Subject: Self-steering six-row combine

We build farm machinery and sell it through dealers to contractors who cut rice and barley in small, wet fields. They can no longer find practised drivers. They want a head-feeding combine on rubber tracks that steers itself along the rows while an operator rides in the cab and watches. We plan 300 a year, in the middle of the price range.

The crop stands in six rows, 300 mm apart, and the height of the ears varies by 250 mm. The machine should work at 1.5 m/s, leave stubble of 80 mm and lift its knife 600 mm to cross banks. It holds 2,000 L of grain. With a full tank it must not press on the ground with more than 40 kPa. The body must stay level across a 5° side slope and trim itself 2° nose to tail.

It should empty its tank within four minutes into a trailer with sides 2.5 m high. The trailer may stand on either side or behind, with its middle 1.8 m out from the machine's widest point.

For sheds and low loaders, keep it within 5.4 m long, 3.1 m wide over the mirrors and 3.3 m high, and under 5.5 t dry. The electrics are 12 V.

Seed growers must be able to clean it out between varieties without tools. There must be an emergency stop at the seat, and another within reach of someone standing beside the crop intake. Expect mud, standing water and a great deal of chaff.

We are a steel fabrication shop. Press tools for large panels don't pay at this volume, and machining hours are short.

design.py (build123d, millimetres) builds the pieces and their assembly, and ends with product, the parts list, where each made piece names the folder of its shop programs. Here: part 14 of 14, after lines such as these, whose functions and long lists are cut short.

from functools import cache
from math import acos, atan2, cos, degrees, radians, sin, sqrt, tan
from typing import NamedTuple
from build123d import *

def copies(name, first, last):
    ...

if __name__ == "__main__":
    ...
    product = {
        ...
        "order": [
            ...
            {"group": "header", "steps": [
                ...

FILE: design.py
                {"put": ["Short stub-6"], "path": [[-14.86, 0, -93.83], [-908.68, 0, 143.91]]},
                {"put": ["Chain sprocket-14"], "path": [[-10.95, 0, -69.14], [0, -90, 0], [-950, 0, 0]]},
                {"put": ["Roller stud-9", "Chain roller-9"], "from": [0.9877, 0, -0.1564], "travel": 1330},
                {"put": ["Bolt M10x35-24"], "from": [0.1564, 0, 0.9877], "travel": 960},
                {"put": ["Cross ear chain-1"], "in_place": "wound"},
                {"put": ["Tine-78"], "path": [[-10.95, 0, -69.14], [1240, 0, 0]]},
                {"put": ["Tine-79"], "path": [[-10.95, 0, -69.14], [1410, 0, 0]]},
                {"put": ["Tine-80"], "path": [[-10.95, 0, -69.14], [0, 90, 0], [1410, 0, 0]]},
                {"put": ["Tine-81"], "path": [[-10.95, 0, -69.14], [1410, 0, 0]]},
                {"put": ["Tine-82"], "path": [[-10.95, 0, -69.14], [1410, 0, 0]]},
                {"put": ["Tine-83"], "path": [[-10.95, 0, -69.14], [1410, 0, 0]]},
                {"put": ["Tine-84"], "path": [[-10.95, 0, -69.14], [1410, 0, 0]]},
                {"put": ["Tine-85"], "path": [[-10.95, 0, -69.14], [0, 160, 0], [1290, 0, 0]]},
                {"put": ["Tine-86"], "path": [[-10.95, 0, -69.14], [0, 500, 0]]},
                {"put": ["Tine-87"], "path": [[-10.95, 0, -69.14], [0, 670, 0]]},
                {"put": ["Tine-88"], "path": [[-10.95, 0, -69.14], [0, 840, 0]]},
                {"put": ["Tine-89"], "path": [[-10.95, 0, -69.14], [0, 1010, 0]]},
                {"put": ["Tine-90"], "path": [[-10.95, 0, -69.14], [0, 1190, 0]]},
                {"put": ["Tine-91"], "path": [[-10.95, 0, -69.14], [0, 1360, 0]]},
                {"put": ["Tine-92"], "path": [[-10.95, 0, -69.14], [0, 1530, 0]]},
                {"put": ["Push nut-78"], "path": [[-10.95, 0, -69.14], [1220, 0, 0]]},
                {"put": ["Push nut-79"], "path": [[-10.95, 0, -69.14], [1280, 0, 0]]},
                {"put": ["Push nut-80"], "path": [[-10.95, 0, -69.14], [0, 90, 0], [0, 0, 960]]},
                {"put": ["Push nut-81"], "path": [[-10.95, 0, -69.14], [1280, 0, 0]]},
                {"put": ["Push nut-82"], "path": [[-10.95, 0, -69.14], [1280, 0, 0]]},
                {"put": ["Push nut-83"], "path": [[-10.95, 0, -69.14], [1280, 0, 0]]},
                {"put": ["Push nut-84"], "path": [[-10.95, 0, -69.14], [1280, 0, 0]]},
                {"put": ["Push nut-85"], "path": [[-10.95, 0, -69.14], [1280, 0, 0]]},
                {"put": ["Push nut-86"], "path": [[-10.95, 0, -69.14], [0, 490, 0]]},
                {"put": ["Push nut-87"], "path": [[-10.95, 0, -69.14], [0, 670, 0]]},
                {"put": ["Push nut-88"], "path": [[-10.95, 0, -69.14], [0, 840, 0]]},
                {"put": ["Push nut-89"], "path": [[-10.95, 0, -69.14], [0, 1010, 0]]},
                {"put": ["Push nut-90"], "path": [[-10.95, 0, -69.14], [0, 1180, 0]]},
                {"put": ["Push nut-91"], "path": [[-10.95, 0, -69.14], [0, 1350, 0]]},
                {"put": ["Push nut-92"], "path": [[-10.95, 0, -69.14], [0, 1520, 0]]},
                {"put": ["Knife-1"], "from": [0, 1, 0], "travel": 1940},
                {"put": ["Bolt M8x25-139"], "path": [[4.38, 0, 27.66], [0, 170, 0]]},
                {"put": ["Bolt M8x25-138"], "path": [[7.04, 0, 44.45], [0, 470, 0]]},
                {"put": ["Bolt M8x25-137"], "path": [[7.04, 0, 44.45], [0, 770, 0]]},
                {"put": ["Knife guide-1"], "path": [[2.35, 0, 14.82], [0, 1840, 0]]},
                {"put": ["Bolt M8x25-83"], "path": [[4.22, 0, 26.67], [0, 1830, 0]]},
                {"put": ["Lock nut M8-5"], "from": [-0.1564, 0, -0.9877], "travel": 180},
                {"put": ["Knife guide-2"], "path": [[2.35, 0, 14.82], [0, 1290, 0]]},
                {"put": ["Bolt M8x25-84"], "path": [[4.22, 0, 26.67], [0, 1280, 0]]},
                {"put": ["Lock nut M8-6"], "from": [-0.1564, 0, -0.9877], "travel": 180},
                {"put": ["Knife guide-3"], "path": [[2.35, 0, 14.82], [0, 890, 0]]},
                {"put": ["Bolt M8x25-85"], "path": [[4.22, 0, 26.67], [0, 880, 0]]},
                {"put": ["Lock nut M8-7"], "from": [-0.1564, 0, -0.9877], "travel": 180},
                {"put": ["Knife guide-4"], "path": [[2.35, 0, 14.82], [0, 340, 0]]},
                {"put": ["Bolt M8x25-86"], "path": [[4.22, 0, 26.67], [0, 330, 0]]},
                {"put": ["Lock nut M8-8"], "from": [-0.1564, 0, -0.9877], "travel": 180},
                {"put": ["@crank unit"], "path": [[-3.91, 0, -24.69], [0, -1160, 0]]},
                {"put": ["Set screw M8x12-24"], "from": [0, 1, 0], "travel": 1060},
                {"put": ["Knife yoke-1"], "from": [-0.9877, 0, 0.1564], "travel": 860},
                {"put": ["Bolt M8x25-87"], "path": [[5.32, 0, 33.58], [0, 1130, 0]]},
                {"put": ["Bolt M8x25-88"], "path": [[5.32, 0, 33.58], [0, 1020, 0]]},
                {"put": [*copies("Lock nut M8", 9, 10)], "from": [-0.1564, 0, -0.9877], "travel": 190},
                {"put": ["@cover 1"], "from": [-0.9063, 0, 0.4226], "travel": 910},
                {"put": ["Screw M6x16-20"], "from": [-0.9063, 0, 0.4226], "travel": 540},
                {"put": ["Screw M6x16-21"], "from": [-0.9063, 0, 0.4226], "travel": 810},
                {"put": ["Mirrored pickup cover-1"], "from": [-0.9063, 0, 0.4226], "travel": 910},
                {"put": ["Screw M6x16-22"], "from": [-0.9063, 0, 0.4226], "travel": 540},
                {"put": ["Screw M6x16-23"], "from": [-0.9063, 0, 0.4226], "travel": 810},
                {"put": ["@cover 3"], "from": [-0.9063, 0, 0.4226], "travel": 910},
                {"put": ["Screw M6x16-24"], "from": [-0.9063, 0, 0.4226], "travel": 540},
                {"put": ["Screw M6x16-25"], "from": [-0.9063, 0, 0.4226], "travel": 810},
                {"put": ["Mirrored pickup cover-2"], "from": [-0.9063, 0, 0.4226], "travel": 910},
                {"put": ["Screw M6x16-26"], "from": [-0.9063, 0, 0.4226], "travel": 540},
                {"put": ["Screw M6x16-27"], "from": [-0.9063, 0, 0.4226], "travel": 810},
                {"put": ["@cover 5"], "from": [-0.9063, 0, 0.4226], "travel": 910},
                {"put": ["Screw M6x16-28"], "from": [-0.9063, 0, 0.4226], "travel": 540},
                {"put": ["Screw M6x16-29"], "from": [-0.9063, 0, 0.4226], "travel": 810},
                {"put": ["Mirrored pickup cover-3"], "from": [-0.9063, 0, 0.4226], "travel": 910},
                {"put": ["Screw M6x16-30"], "from": [-0.9063, 0, 0.4226], "travel": 540},
                {"put": ["Screw M6x16-31"], "from": [-0.9063, 0, 0.4226], "travel": 810},
                {"put": ["@divider 1"], "from": [0.1564, 0, 0.9877], "travel": 1630},
                {"put": [*copies("Bolt M8x25", 89, 90)], "from": [-0.1564, 0, -0.9877], "travel": 210},
                {"put": ["@divider 7"], "from": [0.1564, 0, 0.9877], "travel": 1630},
                {"put": [*copies("Bolt M8x25", 101, 102)], "from": [-0.1564, 0, -0.9877], "travel": 210},
                {"put": ["@divider 3"], "path": [[0, -100, 0], [-430, 0, 0]]},
                {"put": [*copies("Bolt M8x25", 93, 94)], "from": [-0.1564, 0, -0.9877], "travel": 210},
                {"put": ["@divider 5"], "path": [[0, -100, 0], [-430, 0, 0]]},
                {"put": [*copies("Bolt M8x25", 97, 98)], "from": [-0.1564, 0, -0.9877], "travel": 210},
                {"put": ["@divider 2"], "from": [0.1564, 0, 0.9877], "travel": 1620},
                {"put": [*copies("Bolt M8x25", 91, 92)], "from": [-0.1564, 0, -0.9877], "travel": 210},
                {"put": ["@divider 4"], "from": [0.1564, 0, 0.9877], "travel": 1620},
                {"put": [*copies("Bolt M8x25", 95, 96)], "from": [-0.1564, 0, -0.9877], "travel": 210},
                {"put": ["@divider 6"], "from": [0.1564, 0, 0.9877], "travel": 1620},
                {"put": [*copies("Bolt M8x25", 99, 100)], "from": [-0.1564, 0, -0.9877], "travel": 210},
                {"put": [*copies("Wide washer M6", 1, 3)], "from": [0, -1, 0], "travel": 60},
                {"put": [*copies("Screw M6x16", 32, 34)], "from": [0, -1, 0], "travel": 80},
                {"put": ["Right cheek-1"], "from": [0, 1, 0], "travel": 150},
                {"put": [*copies("Wide washer M6", 4, 6)], "from": [0, 1, 0], "travel": 20},
                {"put": [*copies("Screw M6x16", 35, 37)], "from": [0, 1, 0], "travel": 30},
                {"put": [*copies("Lamp bezel", 1, 2)], "from": [-0.90631, 0, 0.42261], "travel": 1100},
                {"put": ["Headlamp-1"], "from": [-0.9063, 0, 0.4226], "travel": 990},
                {"put": ["Headlamp-2"], "from": [-0.90631, 0, 0.42261], "travel": 1000},
                {"put": ["Headlamp-3"], "from": [-0.9063, 0, 0.4226], "travel": 990},
                {"put": ["Headlamp-4"], "from": [-0.9063, 0, 0.4226], "travel": 910},
                {"put": ["Header hood-1"], "from": [-0.2079, 0, 0.9781], "travel": 370},
                {"put": [*copies("Wide washer M6", 7, 9)], "from": [-0.2079, 0, 0.9781], "travel": 290},
                {"put": [*copies("Screw M6x16", 38, 40)], "from": [-0.2079, 0, 0.9781], "travel": 300},
                {"put": ["Mirror-1"], "from": [0.0889, 0, 0.996], "travel": 60},
                {"put": ["Inclinometer-2"], "from": [0.9877, 0, -0.1564], "travel": 1050},
                {"put": [*copies("Screw M6x16", 98, 99)], "from": [0.98769, 0, -0.15643], "travel": 820},
            ]},
            {"group": "cab frame", "steps": [
                {"put": ["Low pillar-1"]},
                {"put": ["Cab beam-2"], "from": [0, 0, 1], "travel": 60},
                {"put": ["Low pillar-2"], "from": [0, 0, 1], "travel": 60},
                {"put": ["Cab beam-3"], "from": [0, 0, 1], "travel": 60},
                {"put": ["Low pillar-3"], "from": [0, 0, 1], "travel": 10},
                {"put": ["Cab beam-4"], "from": [0, 0, 1], "travel": 70},
                {"put": ["Front pillar-1"], "from": [-0.1697, 0, 0.9855], "travel": 30},
                {"put": ["Cab beam-5"], "from": [0, 0, 1], "travel": 20},
                {"put": ["Heel bar-1"], "from": [0.2475, 0, 0.9689], "travel": 1430},
                {"put": ["Seat rail-1"], "from": [0, -1, 0], "travel": 70},
                {"put": ["Roof rail-3"], "from": [0, 0, 1], "travel": 1220},
                {"put": ["Cab beam-6"], "from": [0, 0, 1], "travel": 60},
                {"put": ["Cab beam-7"], "from": [0, 1, 0], "travel": 1090},
                {"put": ["Cab beam-8"], "from": [0, 1, 0], "travel": 1090},
                {"put": ["Low pillar-4"], "from": [0, 0, 1], "travel": 1650},
                {"put": ["Front pillar-2"], "from": [-0.1697, 0, 0.9855], "travel": 990},
                {"put": ["Heel bar-2"], "from": [0.2475, 0, 0.9689], "travel": 1710},
                {"put": ["Door post-1"], "from": [0, 0, 1], "travel": 740},
                {"put": ["Door post-2"], "from": [0, 0, 1], "travel": 740},
                {"put": ["Seat rail-2"], "from": [0, 1, 0], "travel": 60},
                {"put": ["Roof rail-4"], "from": [0, 0, 1], "travel": 1220},
                {"put": [*copies("Roof rail", 5, 6)], "from": [0, 0, 1], "travel": 60},
                {"put": [*copies("Ram gusset", 3, 4)], "from": [0, 1, 0], "travel": 1140},
                {"put": ["Cab floor-1"], "path": [[70, 0, 0], [0, 0, 600], [1160, 0, 0]]},
                {"put": ["Cab wall-1"], "from": [0, 0, 1], "travel": 1680},
                {"put": ["Console-1"], "from": [0, 1, 0], "travel": 1140},
                {"put": ["Weld nut M10-9"], "from": [0, 1, 0], "travel": 820},
                {"put": ["Dashboard-1"], "from": [0, 0, 1], "travel": 1650},
                {"put": ["Pin-1"], "from": [0, 1, 0], "travel": 40},
                {"put": ["Hand rail-1"], "from": [0, -1, 0], "travel": 1140},
                {"put": ["Right mirror arm-1"], "from": [0, 0, 1], "travel": 250},
                {"put": [*copies("Case post", 17, 20)], "from": [-1, 0, 0], "travel": 400},
                {"put": ["Lid handle-2"], "from": [-1, 0, 0], "travel": 400},
                {"put": [*copies("Shield post", 8, 13)], "from": [0, 0, 1], "travel": 140},
                {"put": [*copies("Shield post", 14, 15)], "from": [0, 0, 1], "travel": 140},
                {"put": [*copies("Visor bracket", 1, 2)], "from": [0, 0, 1], "travel": 190},
                {"put": [*copies("Idler post", 5, 6)], "from": [0, 0, 1], "travel": 100},
                {"put": [*copies("Case post", 23, 24)], "from": [0, 0, 1], "travel": 1130},
                {"put": ["Cab ceiling-1"], "from": [0, 0, 1], "travel": 180},
                {"put": ["Weld nut M10-10"], "path": [[0, 0, -12], [0, 1230, 0]]},
                {"put": [*copies("Weld nut M6", 23, 24)], "from": [0, 0, 1], "travel": 180},
            ]},
            {"group": "door weld", "steps": [
                {"put": ["Door frame-1"]},
                {"put": ["Door stile-2"], "from": [0, 0, 1], "travel": 720},
                {"put": ["Door stile-3"], "from": [-1, 0, 0], "travel": 890},
                {"put": ["Door stile-4"], "from": [-0.1697, 0, 0.9855], "travel": 830},
                {"put": ["Lower door hoop-1"], "from": [0, 0, -1], "travel": 930},
            ]},
            {"group": "door", "steps": [
                {"put": ["@door weld"]},
                {"put": [*copies("Rivet nut M8", 64, 67)], "from": [0, 1, 0], "travel": 30},
                {"put": ["Lower door pane-1"], "from": [0, 0, 1], "travel": 1590},
                {"put": ["Upper door pane-1"], "from": [0, 0, 1], "travel": 660},
                {"put": [*copies("Screw M6x16", 1, 8)], "from": [0, 1, 0], "travel": 30},
                {"put": ["Door handle-1"], "from": [0, 1, 0], "travel": 10},
                {"put": ["Door latch-1"], "from": [0, -1, 0], "travel": 40},
                {"put": [*copies("Screw M6x16", 41, 42)], "from": [0, -1, 0], "travel": 60},
            ]},
            {"group": "cab", "steps": [
                {"put": ["@cab frame"]},
                {"put": [*copies("Rivet nut M12", 15, 16)], "from": [0, 0, -1], "travel": 40},
                {"put": [*copies("Rivet nut M8", 55, 58)], "from": [0, 1, 0], "travel": 250},
                {"put": [*copies("Rivet nut M12", 17, 18)], "from": [0, 0, -1], "travel": 530},
                {"put": [*copies("Lead seal", 6, 7)], "from": [0, 0, 1], "travel": 190},
                {"put": ["Distribution block-2"], "from": [0, 0, 1], "travel": 190},
                {"put": ["Roof-1"], "from": [0, 0, 1], "travel": 140},
                {"put": ["Wide washer M10-1"], "from": [0, 0, 1], "travel": 20},
                {"put": ["Bolt M10x20-23"], "from": [0, 0, 1], "travel": 30},
                {"put": ["Wide washer M10-2"], "from": [0, 0, 1], "travel": 20},
                {"put": ["Bolt M10x20-24"], "from": [0, 0, 1], "travel": 40},
                {"put": ["Wide washer M10-3"], "from": [0, 0, 1], "travel": 20},
                {"put": ["Bolt M10x20-25"], "from": [0, 0, 1], "travel": 40},
                {"put": ["Wide washer M10-4"], "from": [0, 0, 1], "travel": 20},
                {"put": ["Bolt M10x20-26"], "from": [0, 0, 1], "travel": 40},
                {"put": ["Wide washer M10-5"], "from": [0, 0, 1], "travel": 20},
                {"put": ["Bolt M10x20-27"], "from": [0, 0, 1], "travel": 40},
                {"put": ["Wide washer M10-6"], "from": [0, 0, 1], "travel": 20},
                {"put": ["Bolt M10x20-28"], "from": [0, 0, 1], "travel": 40},
                {"put": ["Lead seal-4"], "path": [[0, 0, 15], [-910, 0, 0]]},
                {"put": ["Lead seal-5"], "from": [0, 1, 0], "travel": 1050},
                {"put": ["Seat-1"], "path": [[0, 0, 300], [-1400, 0, 0]]},
                {"put": [*copies("Bolt M10x20", 29, 32)], "from": [0, 0, -1], "travel": 570},
                {"put": ["Joystick-1"], "path": [[0, 0, 45], [0, 1200, 0]]},
                {"put": ["Lock nut M12-4"], "path": [[0, 0, -18], [-750, 0, 0]]},
                {"put": ["Joystick-2"], "path": [[0, 0, 45], [0, 530, 0]]},
                {"put": ["Stop button-1"], "path": [[0, 0, 22], [-580, 0, 0]]},
                {"put": ["Thin nut M16-15"], "path": [[0, 0, -17], [0, 740, 0]]},
                {"put": ["Lock nut M12-5"], "path": [[0, 0, -18], [0, 500, 0]]},
                {"put": ["Display-1"], "path": [[0, 0, 45], [-580, 0, 0]]},
                {"put": ["Lock nut M12-6"], "path": [[0, 0, -18], [-560, 0, 0]]},
                {"put": ["Windscreen-1"], "from": [-0.9855, 0, -0.1697], "travel": 430},
                {"put": ["Left pane-1"], "from": [0, -1, 0], "travel": 70},
                {"put": ["Air conditioner-1"], "path": [[0, 0, -15], [0, 1090, 0]]},
                {"put": ["Screw M6x16-102"], "path": [[0, 0, -22], [1270, 0, 0]]},
                {"put": ["Back pane-1"], "from": [0, 0, -1], "travel": 1680},
                {"put": ["Quarter pane-1"], "from": [0, 1, 0], "travel": 230},
                {"put": ["Screw M6x16-103"], "path": [[0, 0, -22], [0, 530, 0]]},
                {"put": ["@door"], "path": [[0, 40, 0], [-1230, 0, 0]]},
                {"put": ["Door hinge-1", "Door hinge leaf-1"], "from": [0, 1, 0], "travel": 230},
                {"put": [*copies("Bolt M8x25", 103, 104)], "from": [0, 1, 0], "travel": 250},
                {"put": ["Door hinge-2", "Door hinge leaf-2"], "from": [0, 1, 0], "travel": 230},
                {"put": [*copies("Bolt M8x25", 105, 106)], "from": [0, 1, 0], "travel": 250},
                {"put": [*copies("Bolt M8x25", 107, 110)], "from": [0, 1, 0], "travel": 240},
                {"put": ["Distribution block-1"], "path": [[0, -16, 0], [-590, 0, 0]]},
                {"group": "nose", "steps": [
                    {"put": ["Cab nose-1"]},
                    {"put": ["Indicator-1"], "from": [-0.97068, 0.24036, 0], "travel": 40},
                    {"put": ["Lock nut M8-12"], "from": [0.97068, -0.24036, 0], "travel": 160},
                ]},
                {"put": ["@nose"], "from": [-1, 0, 0], "travel": 430},
                {"put": [*copies("Wide washer M6", 10, 13)], "from": [-1, 0, 0], "travel": 400},
                {"put": [*copies("Screw M6x16", 43, 46)], "from": [-1, 0, 0], "travel": 410},
                {"put": [*copies("Antenna", 1, 2)], "from": [0, 0, 1], "travel": 110},
                {"put": ["Visor-1"], "from": [-1, 0, 0], "travel": 230},
                {"put": [*copies("Work lamp", 1, 2)], "from": [-1, 0, 0], "travel": 110},
                {"put": ["Mirror-2"], "from": [0, 0, -1], "travel": 1490},
            ]},
            {"group": "skirt", "steps": [
                {"put": ["Cab skirt-1"]},
                {"put": ["Cab step-1"], "from": [0, 0, 1], "travel": 180},
            ]},
            {"group": "tank weld", "steps": [
                {"put": ["Tank front-1"]},
                {"put": [*copies("Weld nut M8", 64, 65)], "from": [1, 0, 0], "travel": 20},
                {"put": [*copies("Weld nut M8", 35, 36)], "from": [1, 0, 0], "travel": 20},
                {"put": ["Tank trough-1"], "from": [1, 0, 0], "travel": 20},
                {"put": ["Tank back-1"], "from": [0, 0, 1], "travel": 1860},
                {"put": [*copies("Weld nut M8", 52, 55)], "from": [0, 0, 1], "travel": 1270},
                {"put": ["Weld nut M10-1"], "path": [[-12, 0, 0], [0, 0, 1550]]},
                {"put": ["Weld nut M10-2"], "path": [[-12, 0, 0], [0, 0, 1550]]},
                {"put": ["Weld nut M10-3"], "path": [[-12, 0, 0], [0, -690, 0]]},
                {"put": ["Weld nut M10-4"], "path": [[-12, 0, 0], [0, 140, 0]]},
                {"put": ["Weld nut M10-5"], "path": [[-12, 0, 0], [0, 0, 250]]},
                {"put": ["Weld nut M10-6"], "path": [[-12, 0, 0], [0, 0, 250]]},
                {"put": ["Tank left-1"], "from": [0, 0, 1], "travel": 1210},
                {"put": ["Front hopper-1"], "from": [0, 0, 1], "travel": 610},
                {"put": [*copies("Weld nut M8", 37, 38)], "from": [0, 0, -1], "travel": 1840},
                {"put": [*copies("Front hopper end", 1, 2)], "from": [0, 0, 1], "travel": 610},
                {"put": ["Rear hopper-1"], "from": [0, -1, 0], "travel": 400},
                {"put": [*copies("Rear hopper end", 1, 2)], "from": [0, 0, 1], "travel": 460},
                {"put": [*copies("Shield post", 23, 26)], "from": [0, 1, 0], "travel": 50},
                {"put": [*copies("Flat lug", 16, 17)], "from": [0, 0.81916, -0.57357], "travel": 260},
                {"put": ["Side post-21"], "from": [0, 1, 0], "travel": 110},
                {"put": ["Shield post-27"], "from": [0, 1, 0], "travel": 180},
                {"put": ["Cab step-2"], "from": [0, 0, 1], "travel": 1210},
            ]},
            {"group": "tank screw", "steps": [
                {"put": ["Tank core-2"]},
                {"put": ["Tank flighting-1"], "from": [-1, 0, 0], "travel": 1540},
                {"put": ["Long stub-9"], "from": [-1, 0, 0], "travel": 190},
                {"put": ["Long stub-10"], "from": [1, 0, 0], "travel": 200},
            ]},
            {"group": "column weld", "steps": [
                {"put": ["Tube flange-1"]},
                {"put": ["Outlet-1"], "from": [0, 0, 1], "travel": 240},
                {"put": ["Column-1"], "from": [0, 0, 1], "travel": 240},
                {"put": ["Column stay-1"], "from": [0, 0, 1], "travel": 180},
                {"put": ["Column head-1"], "from": [0, 0, 1], "travel": 10},
            ]},
            {"group": "column", "steps": [
                {"put": ["@column weld"]},
                {"put": ["Elbow gearbox-1", "Riser gearbox socket-5", "Riser gearbox socket-8"], "from": [-1, 0, 0], "travel": 230},
                {"put": ["Bolt M8x16-25"], "from": [0, 1, 0], "travel": 60},
                {"put": ["Bolt M8x16-28"], "from": [0, -1, 0], "travel": 200},
            ]},
            {"group": "column screw", "steps": [
                {"put": ["Tank core-3"]},
                {"put": ["Boom flighting-1"], "from": [0, 0, 1], "travel": 1660},
                {"put": ["Boom flighting-2"], "from": [0, 0, 1], "travel": 1510},
                {"put": ["Boom flighting-3"], "from": [0, 0, 1], "travel": 1360},
                {"put": ["Boom flighting-4"], "from": [0, 0, 1], "travel": 1210},
                {"put": ["Boom flighting-5"], "from": [0, 0, 1], "travel": 1060},
                {"put": ["Boom flighting-6"], "from": [0, 0, 1], "travel": 1650},
                {"put": ["Boom flighting-7"], "from": [0, 0, 1], "travel": 760},
                {"put": ["Boom flighting-8"], "from": [0, 0, 1], "travel": 610},
                {"put": ["Boom flighting-9"], "from": [0, 0, 1], "travel": 460},
                {"put": ["Boom flighting-10"], "from": [0, 0, 1], "travel": 310},
                {"put": ["Boom flighting-11"], "from": [0, 0, 1], "travel": 160},
                {"put": [*copies("Long stub", 11, 12)], "from": [0, 0, 1], "travel": 1710},
            ]},
            {"group": "tank", "steps": [
                {"put": ["@tank weld"]},
                {"put": [*copies("Tube plug", 9, 10)], "from": [0, -1, 0], "travel": 280},
                {"put": ["Yield sensor-1"], "path": [[0, 0, -45], [-130, 0, 0], [0, 0, -1810]]},
                {"put": ["Lock nut M12-7"], "from": [0, 0, 1], "travel": 30},
                {"put": ["Work motor-3", "Work motor shaft-3"], "from": [0, 0, 1], "travel": 1680},
                {"put": ["@tank screw"], "from": [1, 0, 0], "travel": 1610},
                {"put": [*copies("Bolt M8x25", 113, 114)], "from": [-1, 0, 0], "travel": 160},
                {"put": ["@column"], "from": [1, 0, 0], "travel": 160},
                {"put": ["Bolt M10x35-3"], "path": [[45, 0, 0], [0, 230, 0]]},
                {"put": ["Bolt M10x35-4"], "path": [[45, 0, 0], [0, -1130, 0]]},
                {"put": [*copies("Bolt M10x35", 5, 6)], "from": [1, 0, 0], "travel": 360},
                {"put": ["Bolt M10x35-7"], "path": [[39, 0, 0], [0, -1150, 0]]},
                {"put": ["Bolt M10x35-8"], "path": [[39, 0, 0], [0, 250, 0]]},
                {"put": ["@column screw"], "from": [0, 0, 1], "travel": 1590},
                {"put": ["Slewing ring-1", "Slewing ring top-1"], "from": [0, 0, 1], "travel": 260},
                {"put": [*copies("Bolt M10x20", 33, 35)], "from": [0, 0, -1], "travel": 1800},
                {"put": ["Bolt M10x20-36"], "path": [[0, 0, -27], [0, -1260, 0]]},
                {"put": ["Slew motor-1", "Slew motor shaft-1"], "from": [0, 0, -1], "travel": 1850},
                {"put": [*copies("Bolt M8x25", 121, 122)], "from": [0, 0, 1], "travel": 280},
                {"put": ["Slew pinion-1"], "from": [0, 0, 1], "travel": 210},
                {"put": ["Wide washer M10-7"], "from": [0, 0, 1], "travel": 190},
                {"put": ["Bolt M10x20-41"], "from": [0, 0, 1], "travel": 210},
                {"put": [*copies("Filler cap", 1, 2)], "from": [0, 0, 1], "travel": 1370},
                {"put": ["Hatch plate-1"], "from": [1, 0, 0], "travel": 340},
                {"put": [*copies("Lid catch", 5, 8)], "from": [1, 0, 0], "travel": 360},
            ]},
            {"group": "boom weld", "steps": [
                {"put": ["Tube flange-2"]},
                {"put": ["Boom arm-2"], "from": [0.3907, -0.9205, 0], "travel": 180},
                {"put": ["Boom-1"], "from": [-0.9205, -0.3907, 0], "travel": 290},
                {"put": ["Boom collar-1"], "from": [-0.9205, -0.3907, 0], "travel": 3690},
                {"put": ["Ram stud-4"], "from": [-0.3907, 0.9205, 0], "travel": 1470},
                {"put": ["Spout back-1"], "from": [0, 0, 1], "travel": 380},
                {"put": ["Spout-1"], "from": [0, 0, 1], "travel": 380},
                {"put": ["Weld nut M6-14"], "path": [[3.1, -7.4, 0.0], [0.0, 0.0, -400.0]]},
                {"put": ["Weld nut M6-13"], "path": [[3.1, -7.4, 0.0], [0.0, 0.0, -400.0]]},
                {"put": ["Weld nut M6-8"], "path": [[3.1, -7.4, 0.0], [0.0, 0.0, -400.0]]},
                {"put": ["Weld nut M6-7"], "path": [[3.1, -7.4, 0.0], [0.0, 0.0, -400.0]]},
                {"put": ["Weld nut M6-9"], "path": [[-3.13, 7.36, 0], [-160, 0, 0]]},
                {"put": ["Weld nut M6-10"], "path": [[-3.13, 7.36, 0], [-140, 0, 0]]},
                {"put": ["Weld nut M6-11"], "path": [[-3.13, 7.36, 0], [-250, 0, 0]]},
                {"put": ["Weld nut M6-12"], "path": [[-3.13, 7.36, 0], [-140, 0, 0]]},
                {"put": ["Weld nut M8-43"], "path": [[-3.91, 9.21, 0], [-240, 0, 0]]},
            ]},

            {"group": "boom screw", "steps": [
                {"put": ["Boom core-1"]},
                {"put": ["Boom flighting-13"], "from": [-0.9205, -0.39073, 0], "travel": 4340},
                {"put": ["Boom flighting-14"], "from": [-0.9205, -0.39073, 0], "travel": 4190},
                {"put": ["Boom flighting-15"], "from": [-0.9205, -0.39073, 0], "travel": 4040},
                {"put": ["Boom flighting-16"], "from": [-0.9205, -0.39073, 0], "travel": 3890},
                {"put": ["Boom flighting-17"], "from": [-0.9205, -0.39073, 0], "travel": 3740},
                {"put": ["Boom flighting-18"], "from": [-0.9205, -0.39073, 0], "travel": 3590},
                {"put": ["Boom flighting-19"], "from": [-0.9205, -0.39073, 0], "travel": 3440},
                {"put": ["Boom flighting-20"], "from": [-0.9205, -0.39073, 0], "travel": 3290},
                {"put": ["Boom flighting-21"], "from": [-0.9205, -0.39073, 0], "travel": 3140},
                {"put": ["Boom flighting-22"], "from": [-0.9205, -0.39073, 0], "travel": 2990},
                {"put": ["Boom flighting-23"], "from": [-0.9205, -0.39073, 0], "travel": 2840},
                {"put": ["Boom flighting-24"], "from": [-0.9205, -0.39073, 0], "travel": 2690},
                {"put": ["Boom flighting-25"], "from": [-0.9205, -0.39073, 0], "travel": 2540},
                {"put": ["Boom flighting-26"], "from": [-0.9205, -0.3907, 0], "travel": 4360},
                {"put": ["Boom flighting-27"], "from": [-0.9205, -0.39073, 0], "travel": 2200},
                {"put": ["Boom flighting-28"], "from": [-0.9205, -0.39073, 0], "travel": 2050},
                {"put": ["Boom flighting-29"], "from": [-0.9205, -0.39073, 0], "travel": 1900},
                {"put": ["Boom flighting-30"], "from": [-0.9205, -0.39073, 0], "travel": 1750},
                {"put": ["Boom flighting-31"], "from": [-0.9205, -0.39073, 0], "travel": 1600},
                {"put": ["Boom flighting-32"], "from": [-0.9205, -0.39073, 0], "travel": 1450},
                {"put": ["Boom flighting-33"], "from": [-0.9205, -0.39073, 0], "travel": 1300},
                {"put": ["Boom flighting-34"], "from": [-0.9205, -0.39073, 0], "travel": 1150},
                {"put": ["Boom flighting-35"], "from": [-0.9205, -0.39073, 0], "travel": 1000},
                {"put": ["Boom flighting-36"], "from": [-0.9205, -0.39073, 0], "travel": 850},
                {"put": ["Boom flighting-37"], "from": [-0.9205, -0.39073, 0], "travel": 700},
                {"put": ["Boom flighting-38"], "from": [-0.9205, -0.39073, 0], "travel": 550},
                {"put": ["Boom flighting-39"], "from": [-0.9205, -0.39073, 0], "travel": 400},
                {"put": [*copies("Long stub", 14, 15)], "from": [-0.9205, -0.3907, 0], "travel": 4380},
                {"put": ["Screw hanger-1"], "from": [0.19537, -0.46025, 0.86603], "travel": 120},
                {"put": ["Screw hanger-2"], "from": [-0.19537, 0.46025, -0.86603], "travel": 120},
            ]},
            {"group": "spout end", "steps": [
                {"put": ["Spout lid-1"]},
                {"put": ["Weld nut M10-13"], "from": [0.87035, 0.36944, -0.32557], "travel": 140},
                {"put": [*copies("Weld nut M8", 41, 42)], "from": [-0.92051, -0.39073, 0], "travel": 140},
                {"put": ["Flange bearing-12", "Flange bearing ring-12"], "from": [0.9205, 0.39073, 0], "travel": 120},
                {"put": [*copies("Bolt M8x25", 119, 120)], "from": [0.9205, 0.39073, 0], "travel": 120},
            ]},
            {"group": "boom", "steps": [
                {"put": ["@boom weld"]},
                {"put": ["Elbow gearbox-3", "Riser gearbox socket-7", "Riser gearbox socket-10"], "from": [-0.3907, 0.9205, 0], "travel": 1630},
                {"put": ["Bolt M8x16-27"], "from": [0, 0, 1], "travel": 60},
                {"put": ["Bolt M8x16-30"], "from": [0, 0, -1], "travel": 160},
                {"put": ["@boom screw"], "from": [-0.9205, -0.3907, 0], "travel": 4440},
                {"put": ["Bolt M8x25-7"], "from": [0.19537, -0.46025, 0.86603], "travel": 90},
                {"put": ["Bolt M8x25-8"], "from": [-0.19537, 0.46025, -0.86603], "travel": 210},
                {"put": ["@spout end"], "from": [-0.9205, -0.3907, 0], "travel": 200},
                {"put": ["Work lamp-3"], "from": [-0.87035, -0.36944, 0.32557], "travel": 140},
                {"put": [*copies("Screw M6x16", 47, 48)], "from": [-0.3907, 0.9205, 0], "travel": 1490},
                {"put": [*copies("Screw M6x16", 49, 50)], "from": [0.3907, -0.9205, 0], "travel": 1550},
                {"put": ["Curtain-1"], "from": [0, 0, -1], "travel": 50},
                {"put": [*copies("Wide washer M6", 14, 15)], "from": [0.3907, -0.9205, 0], "travel": 1540},
                {"put": [*copies("Screw M6x16", 51, 52)], "from": [0.3907, -0.9205, 0], "travel": 1550},
                {"put": ["Curtain-2"], "from": [0, 0, -1], "travel": 410},
                {"put": [*copies("Wide washer M6", 16, 17)], "from": [-0.3907, 0.9205, 0], "travel": 1480},
                {"put": [*copies("Screw M6x16", 53, 54)], "from": [-0.3907, 0.9205, 0], "travel": 1490},
                {"put": ["Camera-1"], "from": [0.3907, -0.9205, 0], "travel": 1560},
            ]},
            {"group": "turret weld", "steps": [
                {"put": ["Ring gear-1"]},
                {"put": ["Neck-1"], "from": [0, 0, 1], "travel": 10},
                {"put": ["Boom arm-1"], "from": [0.3907, -0.9205, 0], "travel": 330},
                {"put": ["Lift flange-1"], "from": [0.3907, -0.9205, 0], "travel": 290},
                {"put": ["Ram stud-3"], "from": [0.3907, -0.9205, 0], "travel": 230},
            ]},
            {"group": "turret", "steps": [
                {"put": ["Elbow gearbox-2", "Riser gearbox socket-6", "Riser gearbox socket-9"]},
                {"put": ["@turret weld"], "from": [-0.3907, 0.9205, 0], "travel": 420},
                {"put": ["Slewing ring-2", "Slewing ring top-2"], "from": [0.3907, -0.9205, 0], "travel": 310},
                {"put": ["Bolt M8x16-26"], "from": [0.92052, 0.39071, 0], "travel": 360},
                {"put": ["Bolt M8x16-29"], "from": [-0.9205, -0.3907, 0], "travel": 120},
                {"put": ["Bolt M10x35-9"], "path": [[-14.46, 34.06, 0], [-130, 0, 0]]},
                {"put": ["Bolt M10x35-10"], "path": [[-14.46, 34.06, 0], [331.38, 140.65, 0]]},
                {"put": [*copies("Bolt M10x35", 11, 12)], "from": [-0.3907, 0.9205, 0], "travel": 350},
            ]},
            {"group": "unloader", "steps": [
                {"put": ["@boom"]},
                {"group": "link screw", "steps": [
                    {"put": ["Long stub-13"]},
                    {"put": ["Chopper spacer-10"], "from": [0.39073, -0.9205, 0], "travel": 220},
                    {"put": ["Chopper spacer-11"], "from": [0.39073, -0.9205, 0], "travel": 140},
                    {"put": ["Boom flighting-12"], "from": [0.39073, -0.9205, 0], "travel": 200},
                ]},
                {"put": ["@link screw"], "from": [-0.3907, 0.9205, 0], "travel": 1560},
                {"put": ["Boom ram barrel-1", "Boom ram rod-1"], "from": [-0.3907, 0.9205, 0], "travel": 1630},
                {"put": ["@turret"], "from": [-0.3907, 0.9205, 0], "travel": 1620},
                {"put": ["Bolt M10x20-37"], "path": [[8.6, -20.25, 0], [0, 0, -530]]},
                {"put": [*copies("Bolt M10x20", 38, 39)], "from": [0.3907, -0.9205, 0], "travel": 1770},
                {"put": ["Bolt M10x20-40"], "path": [[8.6, -20.25, 0], [0, 0, 70]]},
                {"put": ["Wide washer M16-14"], "from": [0.3907, -0.9205, 0], "travel": 1770},
                {"put": ["Wide washer M16-15"], "from": [-0.3907, 0.9205, 0], "travel": 1430},
                {"put": ["Thin nut M16-13"], "from": [0.3907, -0.9205, 0], "travel": 1770},
                {"put": ["Thin nut M16-14"], "from": [-0.3907, 0.9205, 0], "travel": 1430},
            ]},
            {"group": "shield", "steps": [
                {"put": ["Shield-1"]},
                {"put": [*copies("Side post", 11, 13)], "from": [0, 0, 1], "travel": 660},
                {"put": ["Side post-14"], "from": [0, -1, 0], "travel": 90},
                {"put": ["Side post-15"], "from": [0, 0, 1], "travel": 400},
                {"put": ["Side post-16"], "from": [0, -1, 0], "travel": 90},
                {"put": ["Side post-17"], "from": [0, 0, 1], "travel": 310},
                {"put": ["Side post-18"], "from": [0, -1, 0], "travel": 90},
                {"put": [*copies("Case post", 25, 34)], "from": [0, 0, 1], "travel": 900},
            ]},
            {"group": "screen", "steps": [
                {"put": ["Screen door-1"]},
                {"put": ["Chaff blower-1"], "from": [0, -1, 0], "travel": 80},
                {"put": [*copies("Screw M6x16", 11, 12)], "from": [0, 1, 0], "travel": 30},
                {"put": ["Screen arm-1"], "from": [0, 1, 0], "travel": 10},
            ]},
            {"put": ["@frame"]},
            {"put": [*copies("Rivet nut M12", 11, 12)], "from": [0, 0, 1], "travel": 850},
            {"put": ["Rivet nut M12-19"], "path": [[70, 0, 0], [0, 0, -340]]},
            {"put": ["Rivet nut M12-20"], "path": [[70, 0, 0], [0, 0, 860]]},
            {"put": [*copies("Rivet nut M12", 13, 14)], "from": [0, 0, 1], "travel": 850},
            {"put": ["@left linkage"], "path": [[0, -180, 0], [-2200, 0, 0]]},
            {"put": ["@thresher"], "path": [[0, -119, 0], [0, 0, 820]]},
            {"put": ["Rivet nut M12-21"], "path": [[-70, 0, 0], [0, -1410, 0]]},
            {"put": ["Rivet nut M12-22"], "path": [[-70, 0, 0], [0, 0, 2110]]},
            {"put": [*copies("Fluid tank", 1, 2)], "from": [0, 0, 1], "travel": 2070},
            {"put": ["Tank strap-1"], "from": [0, 0, 1], "travel": 2070},
            {"put": ["Bolt M8x16-33"], "from": [0, 0, 1], "travel": 2080},
            {"put": ["Tank strap-2"], "from": [0, 0, 1], "travel": 2070},
            {"put": ["Bolt M8x16-35"], "from": [0, 0, 1], "travel": 2080},
            {"put": ["Level sender-1"], "path": [[15, 0, 0], [0, 0, 1750]]},
            {"put": ["@tank"], "from": [0, 0, 1], "travel": 2130},
            {"put": ["Wide washer M16-16"], "from": [0, 0, 1], "travel": 2120},
            {"put": ["Wide washer M16-17"], "from": [0, 0, -1], "travel": 440},
            {"put": ["Bolt M12x45-38"], "path": [[45, 0, 0], [0, -1327, 0], [0, 0, 2110]]},
            {"put": ["@right linkage"], "from": [0, 1, 0], "travel": 960},
            {"put": ["Rivet nut M12-9"], "path": [[0, 0, 29], [0, 140, 0]]},
            {"put": ["Rivet nut M12-10"], "path": [[0, 0, 29], [0, 140, 0]]},
            {"put": [*copies("Rivet nut M8", 59, 63)], "from": [0, 1, 0], "travel": 120},
            {"put": ["Transmission-1", *copies("Drive axle", 1, 2), "Pump shaft-1"], "from": [-1, 0, 0], "travel": 680},
            {"put": ["Sprocket-1"], "from": [0, -1, 0], "travel": 510},
            {"put": ["Sprocket-2"], "from": [0, 1, 0], "travel": 550},
            {"put": ["Battery-1"], "from": [0, 0, 1], "travel": 2070},
            {"put": ["Valve block-1"], "from": [0, 0, 1], "travel": 2070},
            {"put": [*copies("Controller", 1, 2)], "from": [0, 0, 1], "travel": 2070},
            {"put": ["Fuse box-1"], "from": [0, 0, 1], "travel": 2070},
            {"put": ["Inclinometer-1"], "from": [0, 0, 1], "travel": 2090},
            {"put": [*copies("Screw M6x16", 96, 97)], "from": [0, 0, 1], "travel": 2080},
            {"put": [*copies("Standoff", 1, 8)], "from": [0, 0, 1], "travel": 2080},
            {"put": [*copies("Valve driver board", 1, 2)], "from": [0, 0, 1], "travel": 2050},
            {"put": [*copies("Screw M4x8", 1, 8)], "from": [0, 0, 1], "travel": 2060},
            {"put": ["Lead seal-8"], "from": [0, 0, 1], "travel": 2070},
            {"put": ["Box gasket-1"], "from": [0, 0, 1], "travel": 2060},
            {"put": ["Board cover-1"], "from": [0, 0, 1], "travel": 2070},
            {"put": ["Lead seal-9"], "path": [[0, -12, 0], [0, 0, 2050]]},
            {"put": ["Lead seal-10"], "path": [[0, 12, 0], [0, 0, 2050]]},
            {"put": [*copies("Bolt M16x45", 11, 14)], "from": [1, 0, 0], "travel": 2750},
            {"put": [*copies("Bolt M12x45", 6, 11)], "from": [0, -1, 0], "travel": 530},
            {"put": [*copies("Bolt M12x45", 12, 17)], "from": [0, 1, 0], "travel": 570},
            {"put": ["@left track frame"], "from": [0, -1, 0], "travel": 920},
            {"put": ["@right track frame"], "from": [0, 1, 0], "travel": 960},
            {"put": ["Large keeper-1"], "from": [0, 0, -1], "travel": 350},
            {"put": ["Bolt M16x45-3"], "from": [0, -1, 0], "travel": 830},
            {"put": ["Large keeper-2"], "from": [0, 0, -1], "travel": 350},
            {"put": ["Bolt M16x45-4"], "from": [0, 1, 0], "travel": 870},
            {"put": ["Large keeper-3"], "path": [[0, 0, -45], [-1090, 0, 0]]},
            {"put": ["Bolt M16x45-5"], "path": [[0, 45, 0], [2380, 0, 0]]},
            {"put": ["Large keeper-4"], "path": [[0, -45, 0], [0, 0, 2490]]},
            {"put": ["Bolt M16x45-6"], "path": [[0, -45, 0], [2380, 0, 0]]},
            {"put": ["Large keeper-5"], "from": [0, 0, -1], "travel": 350},
            {"put": ["Bolt M16x45-7"], "path": [[0, -45, 0], [1600, 0, 0]]},
            {"put": ["Large keeper-6"], "from": [0, 0, -1], "travel": 350},
            {"put": ["Bolt M16x45-8"], "path": [[0, 45, 0], [1600, 0, 0]]},
            {"put": ["Large keeper-7"], "from": [1, 0, 0], "travel": 1360},
            {"put": ["Bolt M16x45-9"], "path": [[0, 45, 0], [1310, 0, 0]]},
            {"put": ["Large keeper-8"], "from": [1, 0, 0], "travel": 1360},
            {"put": ["Bolt M16x45-10"], "path": [[0, -45, 0], [1310, 0, 0]]},
            {"put": ["Levelling ram barrel-1", "Lift ram rod-1"], "path": [[0, 0, -90], [1580, 0, 0]]},
            {"put": ["Levelling ram barrel-2", "Lift ram rod-2"], "path": [[0, 0, -90], [1580, 0, 0]]},
            {"put": [*copies("Clevis pin", 3, 4)], "from": [0, -1, 0], "travel": 880},
            {"put": ["Wide washer M16-3"], "path": [[0, 34, 0], [-1121, 0, 0], [0, 0, 2210]]},
            {"put": ["Thin nut M16-3"], "path": [[0, 18, 0], [-1131, 0, 0], [0, 0, 2200]]},
            {"put": ["Wide washer M16-4"], "path": [[0, 34, 0], [-1521, 0, 0], [0, 0, 2210]]},
            {"put": ["Thin nut M16-4"], "path": [[0, 19.1, 0], [0, 0, -460]]},
            {"put": [*copies("Clevis pin", 7, 8)], "from": [0, 1, 0], "travel": 920},
            {"put": ["Wide washer M16-7"], "path": [[0, -34, 0], [-1121, 0, 0], [0, 0, 2210]]},
            {"put": ["Thin nut M16-7"], "path": [[0, -19.1, 0], [100, 0, 0], [0, 0, -200], [0, -240, 0], [0, 0, -3000]]},
            {"put": ["Wide washer M16-8"], "path": [[0, -34, 0], [-1521, 0, 0], [0, 0, 2210]]},
            {"put": ["Thin nut M16-8"], "path": [[0, -19.1, 0], [0, 0, -460]]},
            {"put": ["Rubber track-1"], "in_place": "wound"},
            {"put": ["Rubber track-2"], "in_place": "wound"},
            {"put": [*copies("Rivet nut M8", 1, 4)], "from": [0, 0, 1], "travel": 1280},
            {"put": [*copies("Rivet nut M12", 1, 2)], "from": [0, 0, 1], "travel": 2100},
            {"put": ["Engine mount-1"], "from": [0, 0, 1], "travel": 2070},
            {"put": [*copies("Bolt M12x45", 18, 19)], "from": [0, 0, 1], "travel": 2110},
            {"put": [*copies("Rivet nut M12", 3, 4)], "from": [0, 0, 1], "travel": 2100},
            {"put": ["Engine mount-2"], "from": [0, 0, 1], "travel": 2070},
            {"put": [*copies("Bolt M12x45", 20, 21)], "from": [0, 0, 1], "travel": 2110},
            {"put": [*copies("Rivet nut M12", 5, 6)], "from": [0, 0, 1], "travel": 2100},
            {"put": ["Engine mount-3"], "from": [0, 0, 1], "travel": 2070},
            {"put": [*copies("Bolt M12x45", 22, 23)], "from": [0, 0, 1], "travel": 2110},
            {"put": [*copies("Rivet nut M12", 7, 8)], "from": [0, 0, 1], "travel": 2100},
            {"put": ["Engine mount-4"], "from": [0, 0, 1], "travel": 2070},
            {"put": [*copies("Bolt M12x45", 24, 25)], "from": [0, 0, 1], "travel": 2110},
            {"put": ["@engine"], "path": [[0, 0, 45], [0, 121, 0], [0, 0, 2000]]},
            {"put": ["Bolt M16x45-15"], "path": [[0, 0, 77], [0, 970, 0]]},
            {"put": ["Bolt M16x45-16"], "path": [[0, 0, 77], [0, 450, 0]]},
            {"put": ["Bolt M16x45-17"], "path": [[0, 0, 77], [0, 970, 0]]},
            {"put": ["Bolt M16x45-18"], "path": [[0, 0, 77], [0, 450, 0]]},
            {"put": ["Pump pulley-1"], "path": [[0, 90, 0], [0, 0, 2040]]},
            {"put": ["Set screw M8x12-2"], "path": [[0, 0, -14], [-540, 0, 0]]},
            {"put": ["Tensioner-1", "Belt roller-1"], "path": [[117.82, 0, -54.94], [0, 0, -970]]},
            {"put": ["Bolt M16x45-19"], "path": [[0, 130, 0], [0, 0, -890]]},
            {"put": ["Travel belt-1"], "in_place": "wound"},
            {"put": ["Thresher belt-1"], "in_place": "wound"},
            {"group": "outer bearing", "steps": [
                {"put": ["Bearing plate-1"]},
                {"put": [*copies("Weld nut M8", 82, 83)], "from": [0, 1, 0], "travel": 20},
                {"put": ["Flange bearing-15", "Flange bearing ring-15"], "from": [0, -1, 0], "travel": 40},
                {"put": [*copies("Bolt M8x25", 140, 141)], "from": [0, -1, 0], "travel": 50},
            ]},
            {"put": ["@outer bearing"], "path": [[0, 33, 0], [0, 0, 1700]]},
            {"put": [*copies("Bolt M10x20", 42, 44)], "path": [[0.0, 25.0, 0.0], [0.0, 0.0, 1700.0]]},
            {"put": ["Rubber mount-3"], "from": [0, 0, 1], "travel": 1260},
            {"put": [*copies("Screw M6x16", 91, 92), "Screw M6x16-94"], "from": [0, 0, 1], "travel": 2080},
            {"put": ["@cab"], "from": [0, 0, 1], "travel": 1720},
            {"put": ["Bolt M12x110-3"], "path": [[0, 0, -113], [0, -50, 0], [-1330, 0, 0]]},
            {"put": ["Cooler pack-1"], "from": [0, 1, 0], "travel": 520},
            {"put": ["Bolt M12x45-32"], "path": [[0, 0, 45], [0, 350, 0]]},
            {"put": ["Bolt M12x45-33"], "path": [[0, 0, 45], [0, 350, 0]]},
            {"put": ["@room lid"], "path": [[0, 0, 70], [0, 1440, 0]]},
            {"put": ["Bolt M8x25-9"], "path": [[0, 0, 34], [0, 1430, 0]]},
            {"put": ["Bolt M8x25-10"], "path": [[0, 0, 34], [0, 350, 0]]},
            {"put": [*copies("Bolt M8x25", 11, 12)], "from": [0, 0, 1], "travel": 1480},
            {"put": ["Exhaust filter-1"], "path": [[0, 0, 45], [0, 1370, 0]]},
            {"put": ["Air cleaner-1"], "path": [[0, 0, 45], [0, 690, 0]]},
            {"group": "stack", "steps": [
                {"put": ["Intake stack-1"]},
                {"put": ["Stack stay-1"], "from": [0, 0, -1], "travel": 420},
            ]},
            {"put": ["@stack"], "from": [0, 0, 1], "travel": 1070},
            {"put": ["Bolt M8x25-132"], "path": [[-70, 0, 0], [0, 630, 0]]},
            {"put": ["Bolt M8x25-133"], "path": [[-70, 0, 0], [0, 540, 0]]},
            {"put": ["Bolt M8x25-13"], "path": [[0, 0, 27], [0, 590, 0]]},
            {"put": ["Bolt M8x25-14"], "path": [[0, 0, 70], [0, 580, 0]]},
            {"put": ["Bolt M8x25-15"], "path": [[0, 0, 27], [0, 1090, 0]]},
            {"put": ["Bolt M8x25-16"], "from": [0, 0, 1], "travel": 1470},
            {"put": ["Precleaner-1"], "from": [0, 0, 1], "travel": 210},
            {"put": ["Bolt M12x45-35"], "path": [[0, 0, 316], [-1990, 0, 0]]},
            {"put": ["Bolt M12x45-37"], "path": [[0, 0, 130], [630, 0, 0]]},
            {"put": ["Bolt M12x45-34"], "path": [[0, 0, 45], [0, -170, 0]]},
            {"put": ["Bolt M12x45-36"], "path": [[0, 0, 45], [0, -170, 0]]},
            {"put": ["@lid"], "path": [[0, -8, 0], [0, 0, 130], [0, -930, 0]]},
            {"put": ["Lid hinge-1", "Lid hinge leaf-1"], "path": [[0, 12, 0], [0, 0, 1180]]},
            {"put": ["Bolt M8x25-41"], "path": [[0, 34, 0], [-1690, 0, 0]]},
            {"put": ["Bolt M8x25-42"], "path": [[0, 34, 0], [-1760, 0, 0]]},
            {"put": ["Bolt M8x16-5"], "path": [[0, 17.68, 17.68], [0, 0, 1070]]},
            {"put": ["Bolt M8x16-6"], "from": [0, 0.70711, 0.70711], "travel": 1540},
            {"put": ["Lid hinge-2", "Lid hinge leaf-2"], "from": [1, 0, 0], "travel": 1040},
            {"put": ["Bolt M8x25-43"], "path": [[0, 34, 0], [1020, 0, 0]]},
            {"put": ["Bolt M8x25-44"], "path": [[0, 34, 0], [950, 0, 0]]},
            {"put": ["Bolt M8x16-7"], "path": [[0, 17.68, 17.68], [1020, 0, 0]]},
            {"put": ["Bolt M8x16-8"], "path": [[0, 17.68, 17.68], [950, 0, 0]]},
            {"put": ["Lid catch-3"], "from": [0, 0, 1], "travel": 1020},
            {"put": ["Header ram barrel-1", "Header ram rod-1"], "from": [-1, 0, 0], "travel": 1550},
            {"put": ["Clevis pin-9"], "path": [[0, -180, 0], [-1540, 0, 0]]},
            {"put": ["Wide washer M16-12"], "path": [[0, 45, 0], [-1540, 0, 0]]},
            {"put": ["Thin nut M16-11"], "path": [[0, 19.1, 0], [-1540, 0, 0]]},
            {"put": ["Bolt M8x25-126"], "path": [[0, 0, 34], [-680, 0, 0]]},
            {"put": ["Bolt M10x35-17"], "path": [[0, 0, 45], [0, -1360, 0]]},
            {"put": ["Bolt M10x35-18"], "path": [[0, 0, 45], [-680, 0, 0]]},
            {"put": ["Screw M6x16-90"], "path": [[0, 0, 26], [-850, 0, 0]]},
            {"put": ["@header"], "from": [-0.9877, 0, 0.1564], "travel": 1830},
            {"put": ["Header pin-1"], "from": [0, -1, 0], "travel": 1100},
            {"put": ["Large keeper-10"], "from": [0, -1, 0], "travel": 530},
            {"put": ["Bolt M16x45-22"], "from": [0, -1, 0], "travel": 570},
            {"put": ["Large keeper-11"], "from": [0, 0, 1], "travel": 1790},
            {"put": ["Bolt M16x45-23"], "path": [[0, 45, 0], [0, 0, 1740]]},
            {"put": ["Clevis pin-10"], "from": [0, -1, 0], "travel": 870},
            {"put": ["Wide washer M16-13"], "path": [[0, 45, 0], [0, 0, 310], [0, -890, 0]]},
            {"put": ["Thin nut M16-12"], "path": [[0, 20, 0], [0, 0, 320], [0, -880, 0]]},
            {"put": ["Rubber mount-1"], "from": [0, 1, 0], "travel": 1360},
            {"put": ["Rubber mount-2", "Rubber mount-4"], "from": [0, 1, 0], "travel": 490},
            {"put": [*copies("Bolt M12x110", 1, 2)], "from": [0, 0, -1], "travel": 1000},
            {"put": ["Bolt M12x110-4"], "path": [[0, 0, -328], [0, 350, 0]]},
            {"put": ["Bolt M8x25-127"], "path": [[0, 0, 34], [0, 390, 0]]},
            {"put": ["Screw M6x16-93"], "path": [[0, 0, 22], [0, 410, 0]]},
            {"put": ["Wide washer M6-44"], "path": [[0, 0, 4], [0, 980, 0]]},
            {"put": ["Screw M6x16-100"], "path": [[0, 0, 21], [0, 980, 0]]},
            {"put": ["@skirt"], "from": [0, 1, 0], "travel": 1220},
            {"put": [*copies("Bolt M8x25", 111, 112)], "from": [0, 1, 0], "travel": 340},
            {"put": ["Bolt M12x45-39"], "path": [[70, 0, 0], [0, 0, -600]]},
            {"put": ["Bolt M12x45-40"], "path": [[-45, 0, 0], [0, -1700, 0]]},
            {"put": ["Bolt M12x45-41"], "path": [[-56, 0, 0], [0, -2360, 0]]},
            {"put": ["@unloader"], "from": [0, 0, 1], "travel": 860},
            {"put": ["Bolt M10x35-13"], "path": [[0, 0, 37], [490, 0, 0]]},
            {"put": ["Bolt M10x35-14"], "path": [[0, 0, 37], [0, -2240, 0]]},
            {"put": [*copies("Bolt M10x35", 15, 16)], "from": [0, 0, 1], "travel": 520},
            {"put": ["Pinion guard-1"], "from": [0.3907, -0.9205, 0], "travel": 1830},
            {"put": ["Bolt M8x16-31"], "path": [[0, 0, 18], [0, -2060, 0]]},
            {"put": ["Bolt M8x16-32"], "path": [[0, 0, 18], [0, -2030, 0]]},
            {"put": ["Flange bearing-13", "Flange bearing ring-13"], "path": [[0, 0, 40], [0, -1470, 0]]},
            {"put": ["Bolt M8x25-115"], "path": [[0, 0, 27], [0, -1440, 0]]},
            {"put": ["Bolt M8x25-116"], "path": [[0, 0, 27], [0, -1440, 0]]},
            {"put": ["Lid catch-4"], "from": [0, 0, 1], "travel": 1020},
            {"put": ["@shield"], "path": [[0, -12, 0], [0, 0, 2270]]},
            {"put": [*copies("Screw M6x16", 55, 61)], "from": [0, -1, 0], "travel": 350},
            {"put": ["Front cover-1"], "from": [0, -1, 0], "travel": 340},
            {"put": [*copies("Wide washer M6", 18, 21)], "from": [0, -1, 0], "travel": 260},
            {"put": [*copies("Screw M6x16", 62, 65)], "from": [0, -1, 0], "travel": 270},
            {"put": ["Rear cover-1"], "from": [0, -1, 0], "travel": 340},
            {"put": [*copies("Wide washer M6", 22, 25)], "from": [0, -1, 0], "travel": 260},
            {"put": [*copies("Screw M6x16", 66, 69)], "from": [0, -1, 0], "travel": 270},
            {"put": ["Front low cover-1"], "path": [[0, -90, 0], [0, 0, 2260]]},
            {"put": [*copies("Wide washer M6", 26, 27)], "from": [0, -1, 0], "travel": 290},
            {"put": [*copies("Screw M6x16", 70, 71)], "from": [0, -1, 0], "travel": 300},
            {"put": ["Middle low cover-1"], "from": [0, -1, 0], "travel": 340},
            {"put": [*copies("Wide washer M6", 28, 29)], "from": [0, -1, 0], "travel": 290},
            {"put": [*copies("Screw M6x16", 72, 73)], "from": [0, -1, 0], "travel": 300},
            {"put": ["Rear low cover-1"], "from": [0, -1, 0], "travel": 340},
            {"put": [*copies("Wide washer M6", 30, 31)], "from": [0, -1, 0], "travel": 290},
            {"put": [*copies("Screw M6x16", 74, 75)], "from": [0, -1, 0], "travel": 300},
            {"put": ["Fairing-1"], "path": [[0, -90, 0], [0, 0, 2060]]},
            {"put": [*copies("Wide washer M6", 32, 33)], "from": [0, -1, 0], "travel": 290},
            {"put": [*copies("Screw M6x16", 76, 77)], "from": [0, -1, 0], "travel": 300},
            {"put": ["Tail cover-1"], "from": [0, -1, 0], "travel": 340},
            {"put": [*copies("Wide washer M6", 34, 35)], "from": [0, -1, 0], "travel": 290},
            {"put": [*copies("Screw M6x16", 78, 79)], "from": [0, -1, 0], "travel": 300},
            {"put": ["Lid cover-1"], "from": [0, -1, 0], "travel": 420},
            {"put": [*copies("Lid catch", 1, 2)], "from": [0, -1, 0], "travel": 380},
            {"put": [*copies("Beacon", 1, 2)], "from": [0, 0, 1], "travel": 1020},
            {"put": ["Wide washer M6-45"], "path": [[0, 0, 26], [0, 980, 0]]},
            {"put": ["Screw M6x16-101"], "path": [[0, 0, 44], [0, 980, 0]]},
            {"group": "baffle", "steps": [
                {"put": ["Screen baffle-1"]},
                {"put": [*copies("Weld nut M6", 1, 2)], "from": [0, -1, 0], "travel": 20},
                {"put": [*copies("Side post", 7, 10)], "from": [0, 1, 0], "travel": 100},
                {"put": ["Door hinge-3", "Door hinge leaf-3"], "from": [0, -1, 0], "travel": 150},
                {"put": ["Door hinge-4", "Door hinge leaf-4"], "from": [0, -1, 0], "travel": 150},
            ]},
            {"put": ["@baffle"], "from": [0, 1, 0], "travel": 310},
            {"put": [*copies("Bolt M8x16", 41, 44)], "from": [0, 1, 0], "travel": 320},
            {"put": ["Lid catch-25"], "from": [0, 1, 0], "travel": 310},
            {"put": ["Screen motor-1", "Screen motor hub-1"], "from": [0, 1, 0], "travel": 300},
            {"put": [*copies("Screw M6x16", 9, 10)], "from": [0, 1, 0], "travel": 310},
            {"put": ["Screen mesh-1"], "from": [0, 1, 0], "travel": 230},
            {"put": [*copies("Screw M6x16", 13, 14)], "from": [0, 1, 0], "travel": 240},
            {"put": ["@screen"], "from": [0, 1, 0], "travel": 300},
            {"put": [*copies("Wide washer M6", 36, 39)], "from": [0, 1, 0], "travel": 230},
            {"put": [*copies("Screw M6x16", 80, 83)], "from": [0, 1, 0], "travel": 240},
            {"put": ["Upper screen-1"], "from": [0, 1, 0], "travel": 310},
            {"put": ["Upper mesh-1"], "from": [0, 0, 1], "travel": 1270},
            {"put": [*copies("Screw M6x16", 84, 85)], "from": [0, 1, 0], "travel": 270},
            {"put": ["Tank cover-1"], "from": [0, 1, 0], "travel": 330},
            {"put": [*copies("Wide washer M6", 40, 43)], "from": [0, 1, 0], "travel": 230},
            {"put": [*copies("Screw M6x16", 86, 89)], "from": [0, 1, 0], "travel": 240},
            {"put": ["Bolt M8x16-34"], "path": [[0, 0, 18], [0, 730, 0]]},
            {"put": ["Bolt M8x16-36"], "path": [[0, 0, 18], [0, 730, 0]]},
            {"put": ["Tank skirt-1"], "from": [0, 1, 0], "travel": 330},
            {"put": [*copies("Screw M6x16", 131, 132)], "from": [0, 1, 0], "travel": 270},
            {"put": [*copies("Bolt M8x25", 123, 125)], "from": [0, 1, 0], "travel": 340},
            {"put": ["Screw M6x16-95"], "path": [[0, 0, 22], [0, 400, 0]]},
            {"put": ["Level sender-2"], "from": [1, 0, 0], "travel": 670},
            {"put": ["Tank fitting-1"], "path": [[0, -90, 0], [0, 0, -730]]},
            {"put": ["Tank fitting-2"], "path": [[0, -90, 0], [0, 0, -900]]},
            {"put": ["Tank fitting-3"], "path": [[0, -90, 0], [0, 0, -1050]]},
            {"put": ["Tank fitting-4"], "path": [[0, -75, 0], [0, 0, -730]]},
            {"put": ["Tank fitting-5"], "path": [[0, -75, 0], [0, 0, -900]]},
            {"put": ["Tank fitting-6"], "path": [[0, -75, 0], [0, 0, -1050]]},
        ],
    }
